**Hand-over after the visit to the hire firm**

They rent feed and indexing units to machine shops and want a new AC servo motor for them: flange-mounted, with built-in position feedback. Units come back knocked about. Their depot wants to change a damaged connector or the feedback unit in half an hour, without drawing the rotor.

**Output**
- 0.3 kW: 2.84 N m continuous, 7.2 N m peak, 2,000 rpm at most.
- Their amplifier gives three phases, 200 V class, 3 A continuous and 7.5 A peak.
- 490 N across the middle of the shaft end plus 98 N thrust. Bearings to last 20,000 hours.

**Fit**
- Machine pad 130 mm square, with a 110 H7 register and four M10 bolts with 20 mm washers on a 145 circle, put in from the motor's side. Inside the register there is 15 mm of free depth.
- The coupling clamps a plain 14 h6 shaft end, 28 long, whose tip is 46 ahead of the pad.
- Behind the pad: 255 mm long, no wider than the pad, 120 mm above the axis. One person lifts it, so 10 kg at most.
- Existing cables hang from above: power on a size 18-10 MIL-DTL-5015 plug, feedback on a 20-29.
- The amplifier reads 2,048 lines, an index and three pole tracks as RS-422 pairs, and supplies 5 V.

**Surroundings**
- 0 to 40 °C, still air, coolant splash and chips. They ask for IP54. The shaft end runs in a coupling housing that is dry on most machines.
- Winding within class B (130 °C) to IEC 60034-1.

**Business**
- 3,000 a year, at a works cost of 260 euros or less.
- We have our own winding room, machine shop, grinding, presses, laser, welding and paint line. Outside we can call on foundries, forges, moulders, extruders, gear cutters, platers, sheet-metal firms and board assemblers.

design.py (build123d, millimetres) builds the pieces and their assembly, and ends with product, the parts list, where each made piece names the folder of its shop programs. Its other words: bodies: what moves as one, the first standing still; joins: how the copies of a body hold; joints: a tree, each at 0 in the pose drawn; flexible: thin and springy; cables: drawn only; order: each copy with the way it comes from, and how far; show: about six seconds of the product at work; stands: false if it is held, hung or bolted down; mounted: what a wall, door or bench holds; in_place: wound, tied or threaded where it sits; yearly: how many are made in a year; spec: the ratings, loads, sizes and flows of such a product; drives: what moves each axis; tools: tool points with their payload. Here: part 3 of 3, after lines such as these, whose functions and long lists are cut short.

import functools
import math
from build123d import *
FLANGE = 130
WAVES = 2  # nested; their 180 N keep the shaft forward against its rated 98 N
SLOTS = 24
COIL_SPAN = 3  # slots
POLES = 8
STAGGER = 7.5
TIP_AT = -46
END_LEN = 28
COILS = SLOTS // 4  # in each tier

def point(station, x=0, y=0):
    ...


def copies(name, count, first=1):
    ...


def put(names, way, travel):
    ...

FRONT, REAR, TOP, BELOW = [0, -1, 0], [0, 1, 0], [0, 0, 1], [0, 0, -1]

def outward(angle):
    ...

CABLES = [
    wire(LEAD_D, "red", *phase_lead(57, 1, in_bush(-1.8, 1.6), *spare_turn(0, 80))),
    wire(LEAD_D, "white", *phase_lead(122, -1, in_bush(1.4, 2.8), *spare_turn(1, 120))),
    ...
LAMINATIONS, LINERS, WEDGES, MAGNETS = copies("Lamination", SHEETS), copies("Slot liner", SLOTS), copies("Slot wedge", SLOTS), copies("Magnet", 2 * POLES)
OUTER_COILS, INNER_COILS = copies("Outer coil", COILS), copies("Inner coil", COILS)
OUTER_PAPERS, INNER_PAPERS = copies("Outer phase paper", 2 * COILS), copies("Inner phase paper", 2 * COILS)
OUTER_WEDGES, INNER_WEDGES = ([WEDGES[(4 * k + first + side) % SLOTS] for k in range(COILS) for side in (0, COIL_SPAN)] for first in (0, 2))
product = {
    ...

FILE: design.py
    "joins": [
        *[[a, b, "weld"] for a, b in zip(LAMINATIONS, LAMINATIONS[1:])],  # six TIG seams along the whole stack
        *[[sheet, "Frame-1", "press"] for sheet in LAMINATIONS],  # the frame is shrunk on the stack
        *[[liner, LAMINATIONS[0], "glue"] for liner in LINERS],  # dipping varnish bonds liners, coils, wedges, papers and tapes to each other and to the whole stack
        *[[coil, LINERS[(4 * k + first + side) % SLOTS], "glue"] for first, tier in ((0, OUTER_COILS), (2, INNER_COILS)) for k, coil in enumerate(tier) for side in (0, COIL_SPAN)],
        *[[coil, WEDGES[(4 * k + first + side) % SLOTS], "glue"] for first, tier in ((0, OUTER_COILS), (2, INNER_COILS)) for k, coil in enumerate(tier) for side in (0, COIL_SPAN)],
        *[[paper, coil, "glue"] for paper, coil in zip(OUTER_PAPERS + INNER_PAPERS, 2 * OUTER_COILS + 2 * INNER_COILS)],
        *[[f"Coil tape-{k // COILS + 1}", paper, "glue"] for k, paper in enumerate(OUTER_PAPERS)],
        ["Rotor core-1", "Shaft-1", "press"],  # shrunk on
        *[[magnet, other, "glue"] for magnet in MAGNETS for other in ("Rotor core-1", "Magnet wrap-1")],
        *[[piece, "Rotor core-1", "glue"] for piece in copies("Magnet spacer", 2) + copies("Balance weight", 2)],
        ["Front inner ring-1", "Shaft-1", "press"],
        ["Rear inner ring-1", "Shaft-1", "press"],
        ["Circlip-1", "Shaft-1", "snap"],
        ["Shaft seal-1", "Front shield-1", "press"],
        *[[pin, seat, "press"] for pin, seat in zip(copies("Dowel", 4), ("Frame-1", "Frame-1", "Rear shield-1", "Rear shield-1"))],
        ["Lead bush-1", "Frame-1", "glue"],
        ["Rating plate-1", "Frame-1", "glue"],
        ["Warning sign-1", "Rating plate-1", "glue"],
        ["Encoder disc-1", "Encoder hub-1", "glue"],
        ["Encoder inner ring-2", "Encoder hub-1", "press"],
        ["Hub circlip-1", "Encoder hub-1", "snap"],
        *[[piece, "Encoder carrier-1", "glue"] for piece in ("Emitter-1", "Lens-1", "Mask-1", *copies("Encoder outer ring", 2))],
        *[[pin, "Encoder carrier-1", "press"] for pin in copies("Board dowel", 2)],
        *[[piece, "Encoder board-1", "solder"] for piece in ("Detector-1", "Harness socket-1", "Emitter socket-1")],
        *[[f"{lead} plug-1", f"{lead} socket-1", "press"] for lead in ("Harness", "Emitter")],  # the friction lock of a bought pair, which a hand undoes
    ],
    "joints": [{"name": "shaft", "type": "hinge", "on": "housing", "moves": "rotor", "at": point(0), "axis": FRONT}],
    "drives": [{"joint": "shaft", "by": ["Outer coil-1", "Magnet-1"], "rated": 2.84, "peak": 7.2, "speed": 12000, "brake": False}],
    "tools": [{"on": "Shaft-1", "at": point(TIP_AT + END_LEN / 2), "payload_kg": 50}],
    "cables": CABLES,
    "order": [
        {"group": "stator", "steps": [
            {"put": LAMINATIONS[:1]},
            *[put(sheet, REAR, 5) for sheet in LAMINATIONS[1:]],
            put(LINERS, REAR, 75),
            {"put": OUTER_COILS, "in_place": "wound"},
            put(OUTER_WEDGES, REAR, 100),
            {"put": OUTER_PAPERS, "in_place": "wound"},
            {"put": INNER_COILS, "in_place": "wound"},
            put(INNER_WEDGES, REAR, 100),
            {"put": INNER_PAPERS, "in_place": "wound"},
            {"put": copies("Coil tape", 2), "in_place": "wound"},
        ]},
        {"group": "rotor", "steps": [
            {"put": ["Shaft-1"]},
            put("Rotor core-1", REAR, 160),
            put("Magnet spacer-1", FRONT, 105),
            put("Magnet spacer-2", REAR, 100),
            *[put(magnet, outward(k * 360 / POLES + k // POLES * STAGGER), 15) for k, magnet in enumerate(MAGNETS)],  # magnetised once they are wrapped
            {"put": ["Magnet wrap-1"], "in_place": "wound"},
            put("Balance weight-1", FRONT, 95),  # putty, dabbed on where the balancing machine asks
            put("Balance weight-2", REAR, 90),
            put("Retainer plate-1", FRONT, 75),
            put(["Front inner ring-1", "Front outer ring-1"], FRONT, 70),
            put("Circlip-1", FRONT, 55),
            put(["Rear inner ring-1", "Rear outer ring-1"], REAR, 45),
            put("Front shield-1", FRONT, 70),
            put("O-ring-1", REAR, 190),
            put(copies("Retainer seal", 2), FRONT, 50),
            put(copies("Retainer screw", 2), FRONT, 75),  # 2 N m
            put("Shaft seal-1", FRONT, 50),  # over a cone that covers the shaft's step
        ]},
        {"group": "rear end", "steps": [
            {"put": ["Rear shield-1"]},
            put(copies("Dowel", 2, 3), REAR, 15),
            put("O-ring-2", FRONT, 15),
            put("Wave shim-1", FRONT, 40),
            *[put(spring, FRONT, 40) for spring in reversed(copies("Wave washer", WAVES))],
        ]},
        {"group": "block", "steps": [{"put": ["Power block-1"]}, put("Block ring-1", BELOW, 10), put("Shell ring-1", TOP, 10)]},
        {"group": "code wheel", "steps": [{"put": ["Encoder hub-1"]}, put(["Encoder inner ring-2", "Encoder outer ring-2"], FRONT, 20), put("Encoder disc-1", REAR, 10)]},
        {"group": "board", "steps": [{"put": ["Encoder board-1"]}, put(["Harness socket-1", "Emitter socket-1"], REAR, 10), put("Detector-1", FRONT, 10)]},
        {"group": "encoder", "steps": [  # built, aligned and tested on the bench
            {"put": ["Encoder carrier-1"]},
            put(copies("Board dowel", 2), REAR, 15),
            put(copies("Standoff", 3), REAR, 15),
            put("Emitter-1", FRONT, 10),
            put("Lens-1", REAR, 15),
            put("Mask-1", REAR, 10),
            put("@code wheel", REAR, 30),
            put(["Encoder inner ring-1", "Encoder outer ring-1"], FRONT, 15),
            put("Encoder wave washer-1", FRONT, 10),
            put("Hub circlip-1", FRONT, 10),
            put("Dust ring-1", REAR, 15),
            put(copies("Ring screw", 3), REAR, 15),
            put("@board", REAR, 15),
            put(copies("Board screw", 3), REAR, 20),
            put("Emitter plug-1", REAR, 15),
            put("Encoder tether-1", FRONT, 10),
            put(copies("Tether screw", 2), FRONT, 15),
        ]},
        {"group": "cover", "steps": [  # the harness is made and tested on its receptacle; its plug passes the pad's hole
            {"put": ["Encoder cover-1"]},
            put("Signal gasket-1", TOP, 10),
            put("Encoder receptacle-1", TOP, 20),
            put(copies("Signal screw", 4), TOP, 35),  # 0.4 N m
        ]},
        {"put": ["Frame-1"]},
        put("@stator", FRONT, 135),
        put("Stator screw-1", TOP, 12),
        put("Dowel-1", FRONT, 15),
        put("Dowel-2", REAR, 15),
        put("Lead bush-1", TOP, 15),
        put("@rear end", REAR, 20),
        put(copies("Rear seal", 4), REAR, 45),
        put(copies("Rear screw", 4), REAR, 60),
        put("@rotor", FRONT, 200),
        put(copies("Shield screw", 4), FRONT, 75),
        put("Earth washer-1", TOP, 10),
        put("Earth tag-1", TOP, 10),
        put("Earth screw-1", TOP, 15),
        put("@block", TOP, 15),
        put("Power receptacle-1", TOP, 20),
        put(copies("Power washer", 4), TOP, 25),
        put(copies("Power screw", 4), TOP, 55),  # 0.7 N m
        put("@encoder", REAR, 30),
        put(copies("Carrier screw", 2), REAR, 45),
        put("Hub screw-1", REAR, 25),  # tightened once the disc is aligned with the poles
        put("Harness plug-1", REAR, 15),
        put("Cover gasket-1", REAR, 30),
        put("@cover", REAR, 30),
        put(copies("Cover screw", 4), REAR, 55),  # 1.4 N m squeezes the gasket by a fifth
        put("Rating plate-1", TOP, 10),
        put("Warning sign-1", TOP, 10),
    ],
    "show": [
        {"move": {"shaft": 720}, "seconds": 1.4},
        {"move": {"shaft": 810}, "seconds": 0.5},
        {"move": {"shaft": 900}, "seconds": 0.5},
        {"move": {"shaft": 990}, "seconds": 0.5},
        {"move": {"shaft": 1350}, "seconds": 1.6, "steady": True},
        {"move": {"shaft": 0}, "seconds": 1.5},
    ],
    "stands": False,
    "mounted": ["Front shield-1"],
    "spec": {
        "size": [FLANGE, 277, 174],
        "grams": 8500,
        "volts": 200,
        "watts": 300,
        "mates": [["Front shield-1", "PCD 145"]],
        "loads": [
            {"on": "Shaft-1", "newtons": 490, "way": [0, 0, -1], "at": point(TIP_AT + END_LEN / 2)},
            {"on": "Shaft-1", "newtons": 98, "way": REAR, "at": point(TIP_AT)},
            {"joint": "shaft", "newton_metres": 7.2},
        ],
    },
}
